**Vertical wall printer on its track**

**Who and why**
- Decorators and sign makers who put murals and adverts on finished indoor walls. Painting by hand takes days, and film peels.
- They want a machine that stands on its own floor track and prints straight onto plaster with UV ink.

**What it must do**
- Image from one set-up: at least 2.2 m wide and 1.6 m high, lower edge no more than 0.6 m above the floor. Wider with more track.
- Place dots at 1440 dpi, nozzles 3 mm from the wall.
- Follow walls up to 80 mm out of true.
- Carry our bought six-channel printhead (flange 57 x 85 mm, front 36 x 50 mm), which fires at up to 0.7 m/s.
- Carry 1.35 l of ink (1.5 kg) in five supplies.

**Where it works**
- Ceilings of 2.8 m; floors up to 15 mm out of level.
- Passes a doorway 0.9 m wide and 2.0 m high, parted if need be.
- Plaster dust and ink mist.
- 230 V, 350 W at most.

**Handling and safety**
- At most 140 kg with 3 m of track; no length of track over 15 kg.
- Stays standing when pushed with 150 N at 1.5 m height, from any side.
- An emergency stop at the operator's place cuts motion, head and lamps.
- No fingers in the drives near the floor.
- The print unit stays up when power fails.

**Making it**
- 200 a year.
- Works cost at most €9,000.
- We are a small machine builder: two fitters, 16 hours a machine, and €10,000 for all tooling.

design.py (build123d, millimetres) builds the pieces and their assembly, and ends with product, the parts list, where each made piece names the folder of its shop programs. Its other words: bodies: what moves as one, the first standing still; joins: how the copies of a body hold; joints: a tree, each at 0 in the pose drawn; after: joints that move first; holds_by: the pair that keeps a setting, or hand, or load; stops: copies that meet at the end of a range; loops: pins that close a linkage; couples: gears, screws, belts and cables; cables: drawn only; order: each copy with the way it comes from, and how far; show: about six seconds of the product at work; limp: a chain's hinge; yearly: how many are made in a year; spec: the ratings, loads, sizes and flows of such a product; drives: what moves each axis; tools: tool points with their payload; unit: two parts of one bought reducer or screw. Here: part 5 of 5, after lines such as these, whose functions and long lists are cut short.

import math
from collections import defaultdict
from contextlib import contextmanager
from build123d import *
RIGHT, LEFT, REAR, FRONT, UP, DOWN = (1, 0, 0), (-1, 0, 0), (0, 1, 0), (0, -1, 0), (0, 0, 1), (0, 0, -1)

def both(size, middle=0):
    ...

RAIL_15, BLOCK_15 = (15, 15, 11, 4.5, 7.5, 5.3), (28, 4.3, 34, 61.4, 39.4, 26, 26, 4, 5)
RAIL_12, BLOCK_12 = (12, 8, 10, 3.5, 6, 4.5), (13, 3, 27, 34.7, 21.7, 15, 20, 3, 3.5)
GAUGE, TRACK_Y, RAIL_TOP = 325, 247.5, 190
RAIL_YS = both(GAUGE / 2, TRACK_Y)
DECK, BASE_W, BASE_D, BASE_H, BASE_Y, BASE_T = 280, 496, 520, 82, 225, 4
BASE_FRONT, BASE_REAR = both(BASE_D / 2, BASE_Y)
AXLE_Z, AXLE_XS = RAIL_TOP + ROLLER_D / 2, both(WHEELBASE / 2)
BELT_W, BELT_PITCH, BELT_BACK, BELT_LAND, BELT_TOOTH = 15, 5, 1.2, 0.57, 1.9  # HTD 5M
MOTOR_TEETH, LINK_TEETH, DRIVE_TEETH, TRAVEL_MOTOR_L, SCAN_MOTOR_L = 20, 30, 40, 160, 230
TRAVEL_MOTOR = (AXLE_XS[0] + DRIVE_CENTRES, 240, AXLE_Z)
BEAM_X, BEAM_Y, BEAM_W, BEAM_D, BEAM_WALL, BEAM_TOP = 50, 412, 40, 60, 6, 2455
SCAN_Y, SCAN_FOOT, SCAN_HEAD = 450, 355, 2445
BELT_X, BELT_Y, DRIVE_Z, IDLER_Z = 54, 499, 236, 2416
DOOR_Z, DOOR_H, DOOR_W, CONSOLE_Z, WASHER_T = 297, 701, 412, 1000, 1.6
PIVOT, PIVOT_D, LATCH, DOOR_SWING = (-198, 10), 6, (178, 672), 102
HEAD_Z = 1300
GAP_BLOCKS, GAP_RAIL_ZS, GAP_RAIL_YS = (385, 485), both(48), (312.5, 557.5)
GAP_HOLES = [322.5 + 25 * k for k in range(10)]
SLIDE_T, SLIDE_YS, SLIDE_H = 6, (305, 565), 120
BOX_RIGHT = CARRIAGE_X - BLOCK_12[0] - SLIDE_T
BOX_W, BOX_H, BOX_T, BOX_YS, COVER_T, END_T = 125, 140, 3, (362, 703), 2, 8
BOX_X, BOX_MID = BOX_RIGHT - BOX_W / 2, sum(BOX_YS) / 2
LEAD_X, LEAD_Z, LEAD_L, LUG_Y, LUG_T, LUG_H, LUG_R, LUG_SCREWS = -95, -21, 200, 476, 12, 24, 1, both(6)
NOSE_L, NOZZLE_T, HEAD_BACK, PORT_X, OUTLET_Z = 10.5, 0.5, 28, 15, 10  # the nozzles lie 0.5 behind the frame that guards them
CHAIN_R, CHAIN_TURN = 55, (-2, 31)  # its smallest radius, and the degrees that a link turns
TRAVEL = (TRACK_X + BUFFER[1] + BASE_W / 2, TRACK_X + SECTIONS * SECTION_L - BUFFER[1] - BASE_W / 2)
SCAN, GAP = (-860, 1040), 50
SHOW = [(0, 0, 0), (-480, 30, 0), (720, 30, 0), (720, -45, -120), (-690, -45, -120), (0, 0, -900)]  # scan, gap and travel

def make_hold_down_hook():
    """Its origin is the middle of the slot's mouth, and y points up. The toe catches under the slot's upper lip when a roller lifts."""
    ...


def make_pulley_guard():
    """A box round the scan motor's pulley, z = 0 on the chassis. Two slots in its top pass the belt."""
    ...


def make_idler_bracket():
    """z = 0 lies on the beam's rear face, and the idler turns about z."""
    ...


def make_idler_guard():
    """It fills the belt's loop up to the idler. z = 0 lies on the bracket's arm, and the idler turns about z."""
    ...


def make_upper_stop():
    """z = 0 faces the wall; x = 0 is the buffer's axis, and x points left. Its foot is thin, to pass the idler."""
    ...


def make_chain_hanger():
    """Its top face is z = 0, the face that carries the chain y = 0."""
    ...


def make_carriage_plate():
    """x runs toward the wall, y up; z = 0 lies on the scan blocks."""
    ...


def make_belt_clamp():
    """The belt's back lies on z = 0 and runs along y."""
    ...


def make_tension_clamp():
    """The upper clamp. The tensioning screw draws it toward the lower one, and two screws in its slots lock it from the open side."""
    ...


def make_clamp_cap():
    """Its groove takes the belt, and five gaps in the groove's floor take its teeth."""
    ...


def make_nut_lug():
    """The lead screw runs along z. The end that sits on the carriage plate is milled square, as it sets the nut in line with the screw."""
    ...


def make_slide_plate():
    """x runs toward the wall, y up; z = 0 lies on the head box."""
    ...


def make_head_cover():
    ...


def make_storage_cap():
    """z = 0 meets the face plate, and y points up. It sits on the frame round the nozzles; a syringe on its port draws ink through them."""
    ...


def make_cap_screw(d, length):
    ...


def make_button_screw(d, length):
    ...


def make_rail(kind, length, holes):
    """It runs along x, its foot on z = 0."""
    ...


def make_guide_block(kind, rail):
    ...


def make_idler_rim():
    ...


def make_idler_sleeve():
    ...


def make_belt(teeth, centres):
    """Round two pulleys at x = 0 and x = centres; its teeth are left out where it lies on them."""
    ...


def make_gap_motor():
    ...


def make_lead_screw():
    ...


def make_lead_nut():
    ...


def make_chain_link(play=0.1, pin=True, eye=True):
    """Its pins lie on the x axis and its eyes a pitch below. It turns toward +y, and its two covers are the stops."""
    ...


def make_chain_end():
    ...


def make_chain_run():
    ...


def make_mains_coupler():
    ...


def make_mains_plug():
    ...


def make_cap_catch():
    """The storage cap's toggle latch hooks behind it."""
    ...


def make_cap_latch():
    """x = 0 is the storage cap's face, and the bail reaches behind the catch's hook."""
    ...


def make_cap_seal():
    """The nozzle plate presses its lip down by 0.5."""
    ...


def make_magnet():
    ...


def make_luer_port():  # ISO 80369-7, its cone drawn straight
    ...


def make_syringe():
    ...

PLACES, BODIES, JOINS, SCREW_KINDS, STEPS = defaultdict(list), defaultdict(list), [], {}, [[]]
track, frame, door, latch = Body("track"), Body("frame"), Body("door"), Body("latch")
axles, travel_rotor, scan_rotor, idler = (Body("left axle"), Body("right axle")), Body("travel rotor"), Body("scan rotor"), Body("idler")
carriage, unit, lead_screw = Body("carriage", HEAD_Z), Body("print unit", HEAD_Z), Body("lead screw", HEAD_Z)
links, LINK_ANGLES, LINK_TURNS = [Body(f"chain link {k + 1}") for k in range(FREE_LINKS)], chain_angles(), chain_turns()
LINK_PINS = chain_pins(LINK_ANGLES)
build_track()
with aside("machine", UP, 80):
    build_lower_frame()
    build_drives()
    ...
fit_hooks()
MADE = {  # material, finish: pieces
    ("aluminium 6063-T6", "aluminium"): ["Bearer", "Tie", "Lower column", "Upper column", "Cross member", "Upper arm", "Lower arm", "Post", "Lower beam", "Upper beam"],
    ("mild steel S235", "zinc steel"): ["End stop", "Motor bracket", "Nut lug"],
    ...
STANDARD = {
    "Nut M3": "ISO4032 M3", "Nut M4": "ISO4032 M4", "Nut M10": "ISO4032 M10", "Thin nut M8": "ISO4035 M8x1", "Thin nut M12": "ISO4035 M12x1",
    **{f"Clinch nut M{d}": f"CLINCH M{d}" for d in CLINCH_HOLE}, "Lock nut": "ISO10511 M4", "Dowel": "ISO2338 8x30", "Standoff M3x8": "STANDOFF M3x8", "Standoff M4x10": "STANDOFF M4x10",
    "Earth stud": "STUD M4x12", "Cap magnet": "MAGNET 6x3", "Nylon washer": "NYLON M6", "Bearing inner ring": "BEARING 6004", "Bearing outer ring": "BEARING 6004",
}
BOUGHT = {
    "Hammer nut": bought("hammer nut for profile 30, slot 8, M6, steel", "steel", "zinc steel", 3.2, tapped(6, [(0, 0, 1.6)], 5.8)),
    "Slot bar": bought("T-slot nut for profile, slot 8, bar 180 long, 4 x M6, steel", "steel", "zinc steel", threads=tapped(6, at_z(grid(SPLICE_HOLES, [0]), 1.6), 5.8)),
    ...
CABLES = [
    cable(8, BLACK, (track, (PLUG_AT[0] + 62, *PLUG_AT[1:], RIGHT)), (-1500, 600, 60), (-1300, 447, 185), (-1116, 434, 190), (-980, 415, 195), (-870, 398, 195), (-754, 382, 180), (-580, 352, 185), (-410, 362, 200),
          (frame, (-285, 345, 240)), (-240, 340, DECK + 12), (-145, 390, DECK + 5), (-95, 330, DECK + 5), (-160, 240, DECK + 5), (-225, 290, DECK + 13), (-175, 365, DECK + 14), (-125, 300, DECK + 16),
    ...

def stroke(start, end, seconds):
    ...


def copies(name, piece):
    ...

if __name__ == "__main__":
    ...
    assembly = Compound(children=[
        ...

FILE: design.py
        *copies("Chain hanger", make_chain_hanger()),  # Chain hanger
        *copies("Chain end", make_chain_end()),  # Chain end
        *copies("Button screw M5x10", make_button_screw(5, 10)),  # Button screw M5x10
        *copies("Slide plate", make_slide_plate()),  # Slide plate
        *copies("Gap rail", make_rail(RAIL_12, GAP_RAIL_YS[1] - GAP_RAIL_YS[0], [y - GAP_RAIL_YS[0] for y in GAP_HOLES])),  # Gap rail
        *copies("Button screw M3x14", make_button_screw(3, 14)),  # Button screw M3x14
        *copies("Carriage plate", make_carriage_plate()),  # Carriage plate
        *copies("Gap block", make_guide_block(BLOCK_12, RAIL_12)),  # Gap block
        *copies("Scan block", make_guide_block(BLOCK_15, RAIL_15)),  # Scan block
        *copies("Cap screw M4x12", make_cap_screw(4, 12)),  # Cap screw M4x12
        *copies("Belt clamp", make_belt_clamp()),  # Belt clamp
        *copies("Tension clamp", make_tension_clamp()),  # Tension clamp
        *copies("Cap screw M4x25", make_cap_screw(4, 25)),  # Cap screw M4x25
        *copies("Cap screw M4x20", make_cap_screw(4, 20)),  # Cap screw M4x20
        *copies("Cap screw M4x80", make_cap_screw(4, 80)),  # Cap screw M4x80
        *copies("Nut lug", make_nut_lug()),  # Nut lug
        *copies("Gap motor", make_gap_motor()),  # Gap motor
        *copies("Lead screw", make_lead_screw()),  # Lead screw
        *copies("Lead nut", make_lead_nut()),  # Lead nut
        *copies("Cap screw M3x12", make_cap_screw(3, 12)),  # Cap screw M3x12
        *copies("Cap screw M3x16", make_cap_screw(3, 16)),  # Cap screw M3x16
        *copies("Head cover", make_head_cover()),  # Head cover
        *copies("Cap catch", make_cap_catch()),  # Cap catch
        *copies("Upper stop", make_upper_stop()),  # Upper stop
        *copies("Cap screw M5x16", make_cap_screw(5, 16)),  # Cap screw M5x16
        *copies("Idler bracket", make_idler_bracket()),  # Idler bracket
        *copies("Idler guard", make_idler_guard()),  # Idler guard
        *copies("Idler sleeve", make_idler_sleeve()),  # Idler sleeve
        *copies("Idler", make_idler_rim()),  # Idler
        *copies("Cap screw M8x35", make_cap_screw(8, 35)),  # Cap screw M8x35
        *copies("Cap screw M5x55", make_cap_screw(5, 55)),  # Cap screw M5x55
        *copies("Scan belt", make_belt((MOTOR_TEETH, MOTOR_TEETH), IDLER_Z - DRIVE_Z)),  # Scan belt
        *copies("Clamp cap", make_clamp_cap()),  # Clamp cap
        *copies("Button screw M4x16", make_button_screw(4, 16)),  # Button screw M4x16
        *copies("Pulley guard", make_pulley_guard()),  # Pulley guard
        *copies("Chain run", make_chain_run()),  # Chain run
        *copies("Chain link", make_chain_link()),  # Chain link
        *copies("Storage cap", make_storage_cap()),  # Storage cap
        *copies("Cap seal", make_cap_seal()),  # Cap seal
        *copies("Cap magnet", make_magnet()),  # Cap magnet
        *copies("Cap latch", make_cap_latch()),  # Cap latch
        *copies("Luer port", make_luer_port()),  # Luer port
        *copies("Syringe", make_syringe()),  # Syringe
        *copies("Mains coupler", make_mains_coupler()),  # Mains coupler
        *copies("Hold down hook", make_hold_down_hook()),  # Hold down hook
        *copies("Hook screw, thread lock", make_button_screw(6, 10)),  # Hook screw, thread lock
        *copies("Mains plug", make_mains_plug()),  # Mains plug
    ])

product = {
    "name": "Vertical wall printer",
    "yearly": 200,
    "pieces": {
        **{name: {"folder": name.lower().replace(" ", "_"), "material": material, "finish": finish} for (material, finish), names in MADE.items() for name in names},
        **{name: {"bought": kind, "finish": "blackened steel"} for name, kind in SCREW_KINDS.items()},
        **{name: {"bought": kind} for name, kind in STANDARD.items()},
        **BOUGHT,
    },
    "bodies": dict(BODIES),
    "joins": JOINS,
    "joints": [
        {"name": "travel", "type": "slide", "on": "track", "moves": "frame", "at": [0, RAIL_YS[0], RAIL_TOP], "axis": RIGHT, "range": TRAVEL},
        {"name": "scan", "type": "slide", "on": "frame", "moves": "carriage", "at": [BEAM_X - RAIL_15[1] / 2, SCAN_Y, HEAD_Z], "axis": UP, "range": SCAN},
        {"name": "gap", "type": "slide", "on": "carriage", "moves": "print unit", "at": [BOX_RIGHT + SLIDE_T + RAIL_12[1] / 2, sum(GAP_BLOCKS) / 2, HEAD_Z], "axis": REAR, "range": both(GAP)},
        *[{"name": body.name, "type": "hinge", "on": "frame", "moves": body.name, "at": [x, BASE_Y, AXLE_Z], "axis": REAR} for body, x in zip(axles, AXLE_XS)],
        {"name": "travel rotor", "type": "hinge", "on": "frame", "moves": "travel rotor", "at": TRAVEL_MOTOR, "axis": REAR},
        {"name": "scan rotor", "type": "hinge", "on": "frame", "moves": "scan rotor", "at": [BELT_X, BASE_REAR - BASE_T, DRIVE_Z], "axis": REAR},
        {"name": "idler", "type": "hinge", "on": "frame", "moves": "idler", "at": [BELT_X, BELT_Y, IDLER_Z], "axis": REAR},
        {"name": "lead screw", "type": "hinge", "on": "print unit", "moves": "lead screw", "at": [LEAD_X, BOX_YS[0], HEAD_Z + LEAD_Z], "axis": REAR},
        *[{"name": link.name, "type": "hinge", "on": on.name, "moves": link.name, "at": list(pin), "axis": RIGHT, "range": [a - turn for a in CHAIN_TURN], "limp": True}
          for on, link, pin, turn in zip([frame] + links, links, LINK_PINS, LINK_TURNS)],
        {"name": "door", "type": "hinge", "on": "frame", "moves": "door", "at": [*PIVOT, DOOR_Z], "axis": DOWN, "range": [0, DOOR_SWING], "after": {"latch": 90}, "holds_by": "hand"},
        {"name": "latch", "type": "hinge", "on": "door", "moves": "latch", "at": [LATCH[0], 0, LATCH[1]], "axis": REAR, "range": [0, 90], "holds_by": ["Latch handle-1", "Latch body-1"]},
    ],
    "loops": [{"between": [links[-1].name, unit.name], "at": list(LINK_PINS[-1]), "axis": RIGHT}],
    "stops": [
        {"joint": "travel", "at": TRAVEL[0], "between": ["Chassis-1", "Buffer-1"]},
        {"joint": "travel", "at": TRAVEL[1], "between": ["Chassis-1", "Buffer-2"]},
        *[{"joint": "scan", "at": at, "between": ["Carriage plate-1", f"Scan buffer-{k}"]} for k, at in enumerate(SCAN, 1)],
        *[{"joint": "gap", "at": at, "between": ["Slide plate-1", "Nut lug-1"]} for at in both(GAP)],
        {"joint": "door", "at": 0, "between": ["Door-1", "Cabinet body-1"]},
        {"joint": "door", "at": DOOR_SWING, "between": ["Door-1", "Lower column-1"]},
    ],
    "couples": [
        {"follows": "left axle", "drive": "travel", "between": ["Track roller-1", "Track rail-3"], "friction": True},
        {"follows": "right axle", "drive": "left axle", "between": ["Link pulley-2", "Link pulley-1"], "belt": "Link belt-1"},
        {"follows": "travel rotor", "drive": "left axle", "between": ["Motor pulley-1", "Drive pulley-1"], "belt": "Drive belt-1"},
        {"follows": "scan rotor", "drive": "scan", "ratio": 360 / (MOTOR_TEETH * BELT_PITCH), "between": ["Scan pulley-1", "Belt clamp-1"], "belt": "Scan belt-1"},
        {"follows": "idler", "drive": "scan rotor", "between": ["Idler-1", "Scan pulley-1"], "belt": "Scan belt-1"},
        {"follows": "lead screw", "drive": "gap", "ratio": 180, "between": ["Lead screw-1", "Lead nut-1"], "unit": True},
    ],
    "drives": [
        {"joint": "travel", "by": ["Travel motor-1", "Travel motor shaft-1"], "rated": 130, "peak": 170, "speed": 100},
        {"joint": "scan", "by": ["Scan motor-1", "Scan motor shaft-1"], "rated": 225, "peak": 500, "speed": 800, "brake": True},
        {"joint": "gap", "by": ["Gap motor-1", "Lead screw-1"], "rated": 150, "peak": 250, "speed": 20},
    ],
    "tools": [{"on": "Nozzle plate-1", "at": [BOX_X, BOX_YS[1] - END_T + NOSE_L + NOZZLE_T, HEAD_Z], "payload_kg": 1.5}],  # 1.35 l of ink
    "cables": CABLES,
    "order": STEPS[0],
    "show": [
        {"light": True, "seconds": 0.1},
        *[move for start, end, seconds in zip(SHOW, SHOW[1:], (0.8, 1.6, 0.8, 1.8, 1.3)) for move in stroke(start, end, seconds)],
    ],
    "spec": {"grams": 112000, "volts": 230, "watts": 350},
}
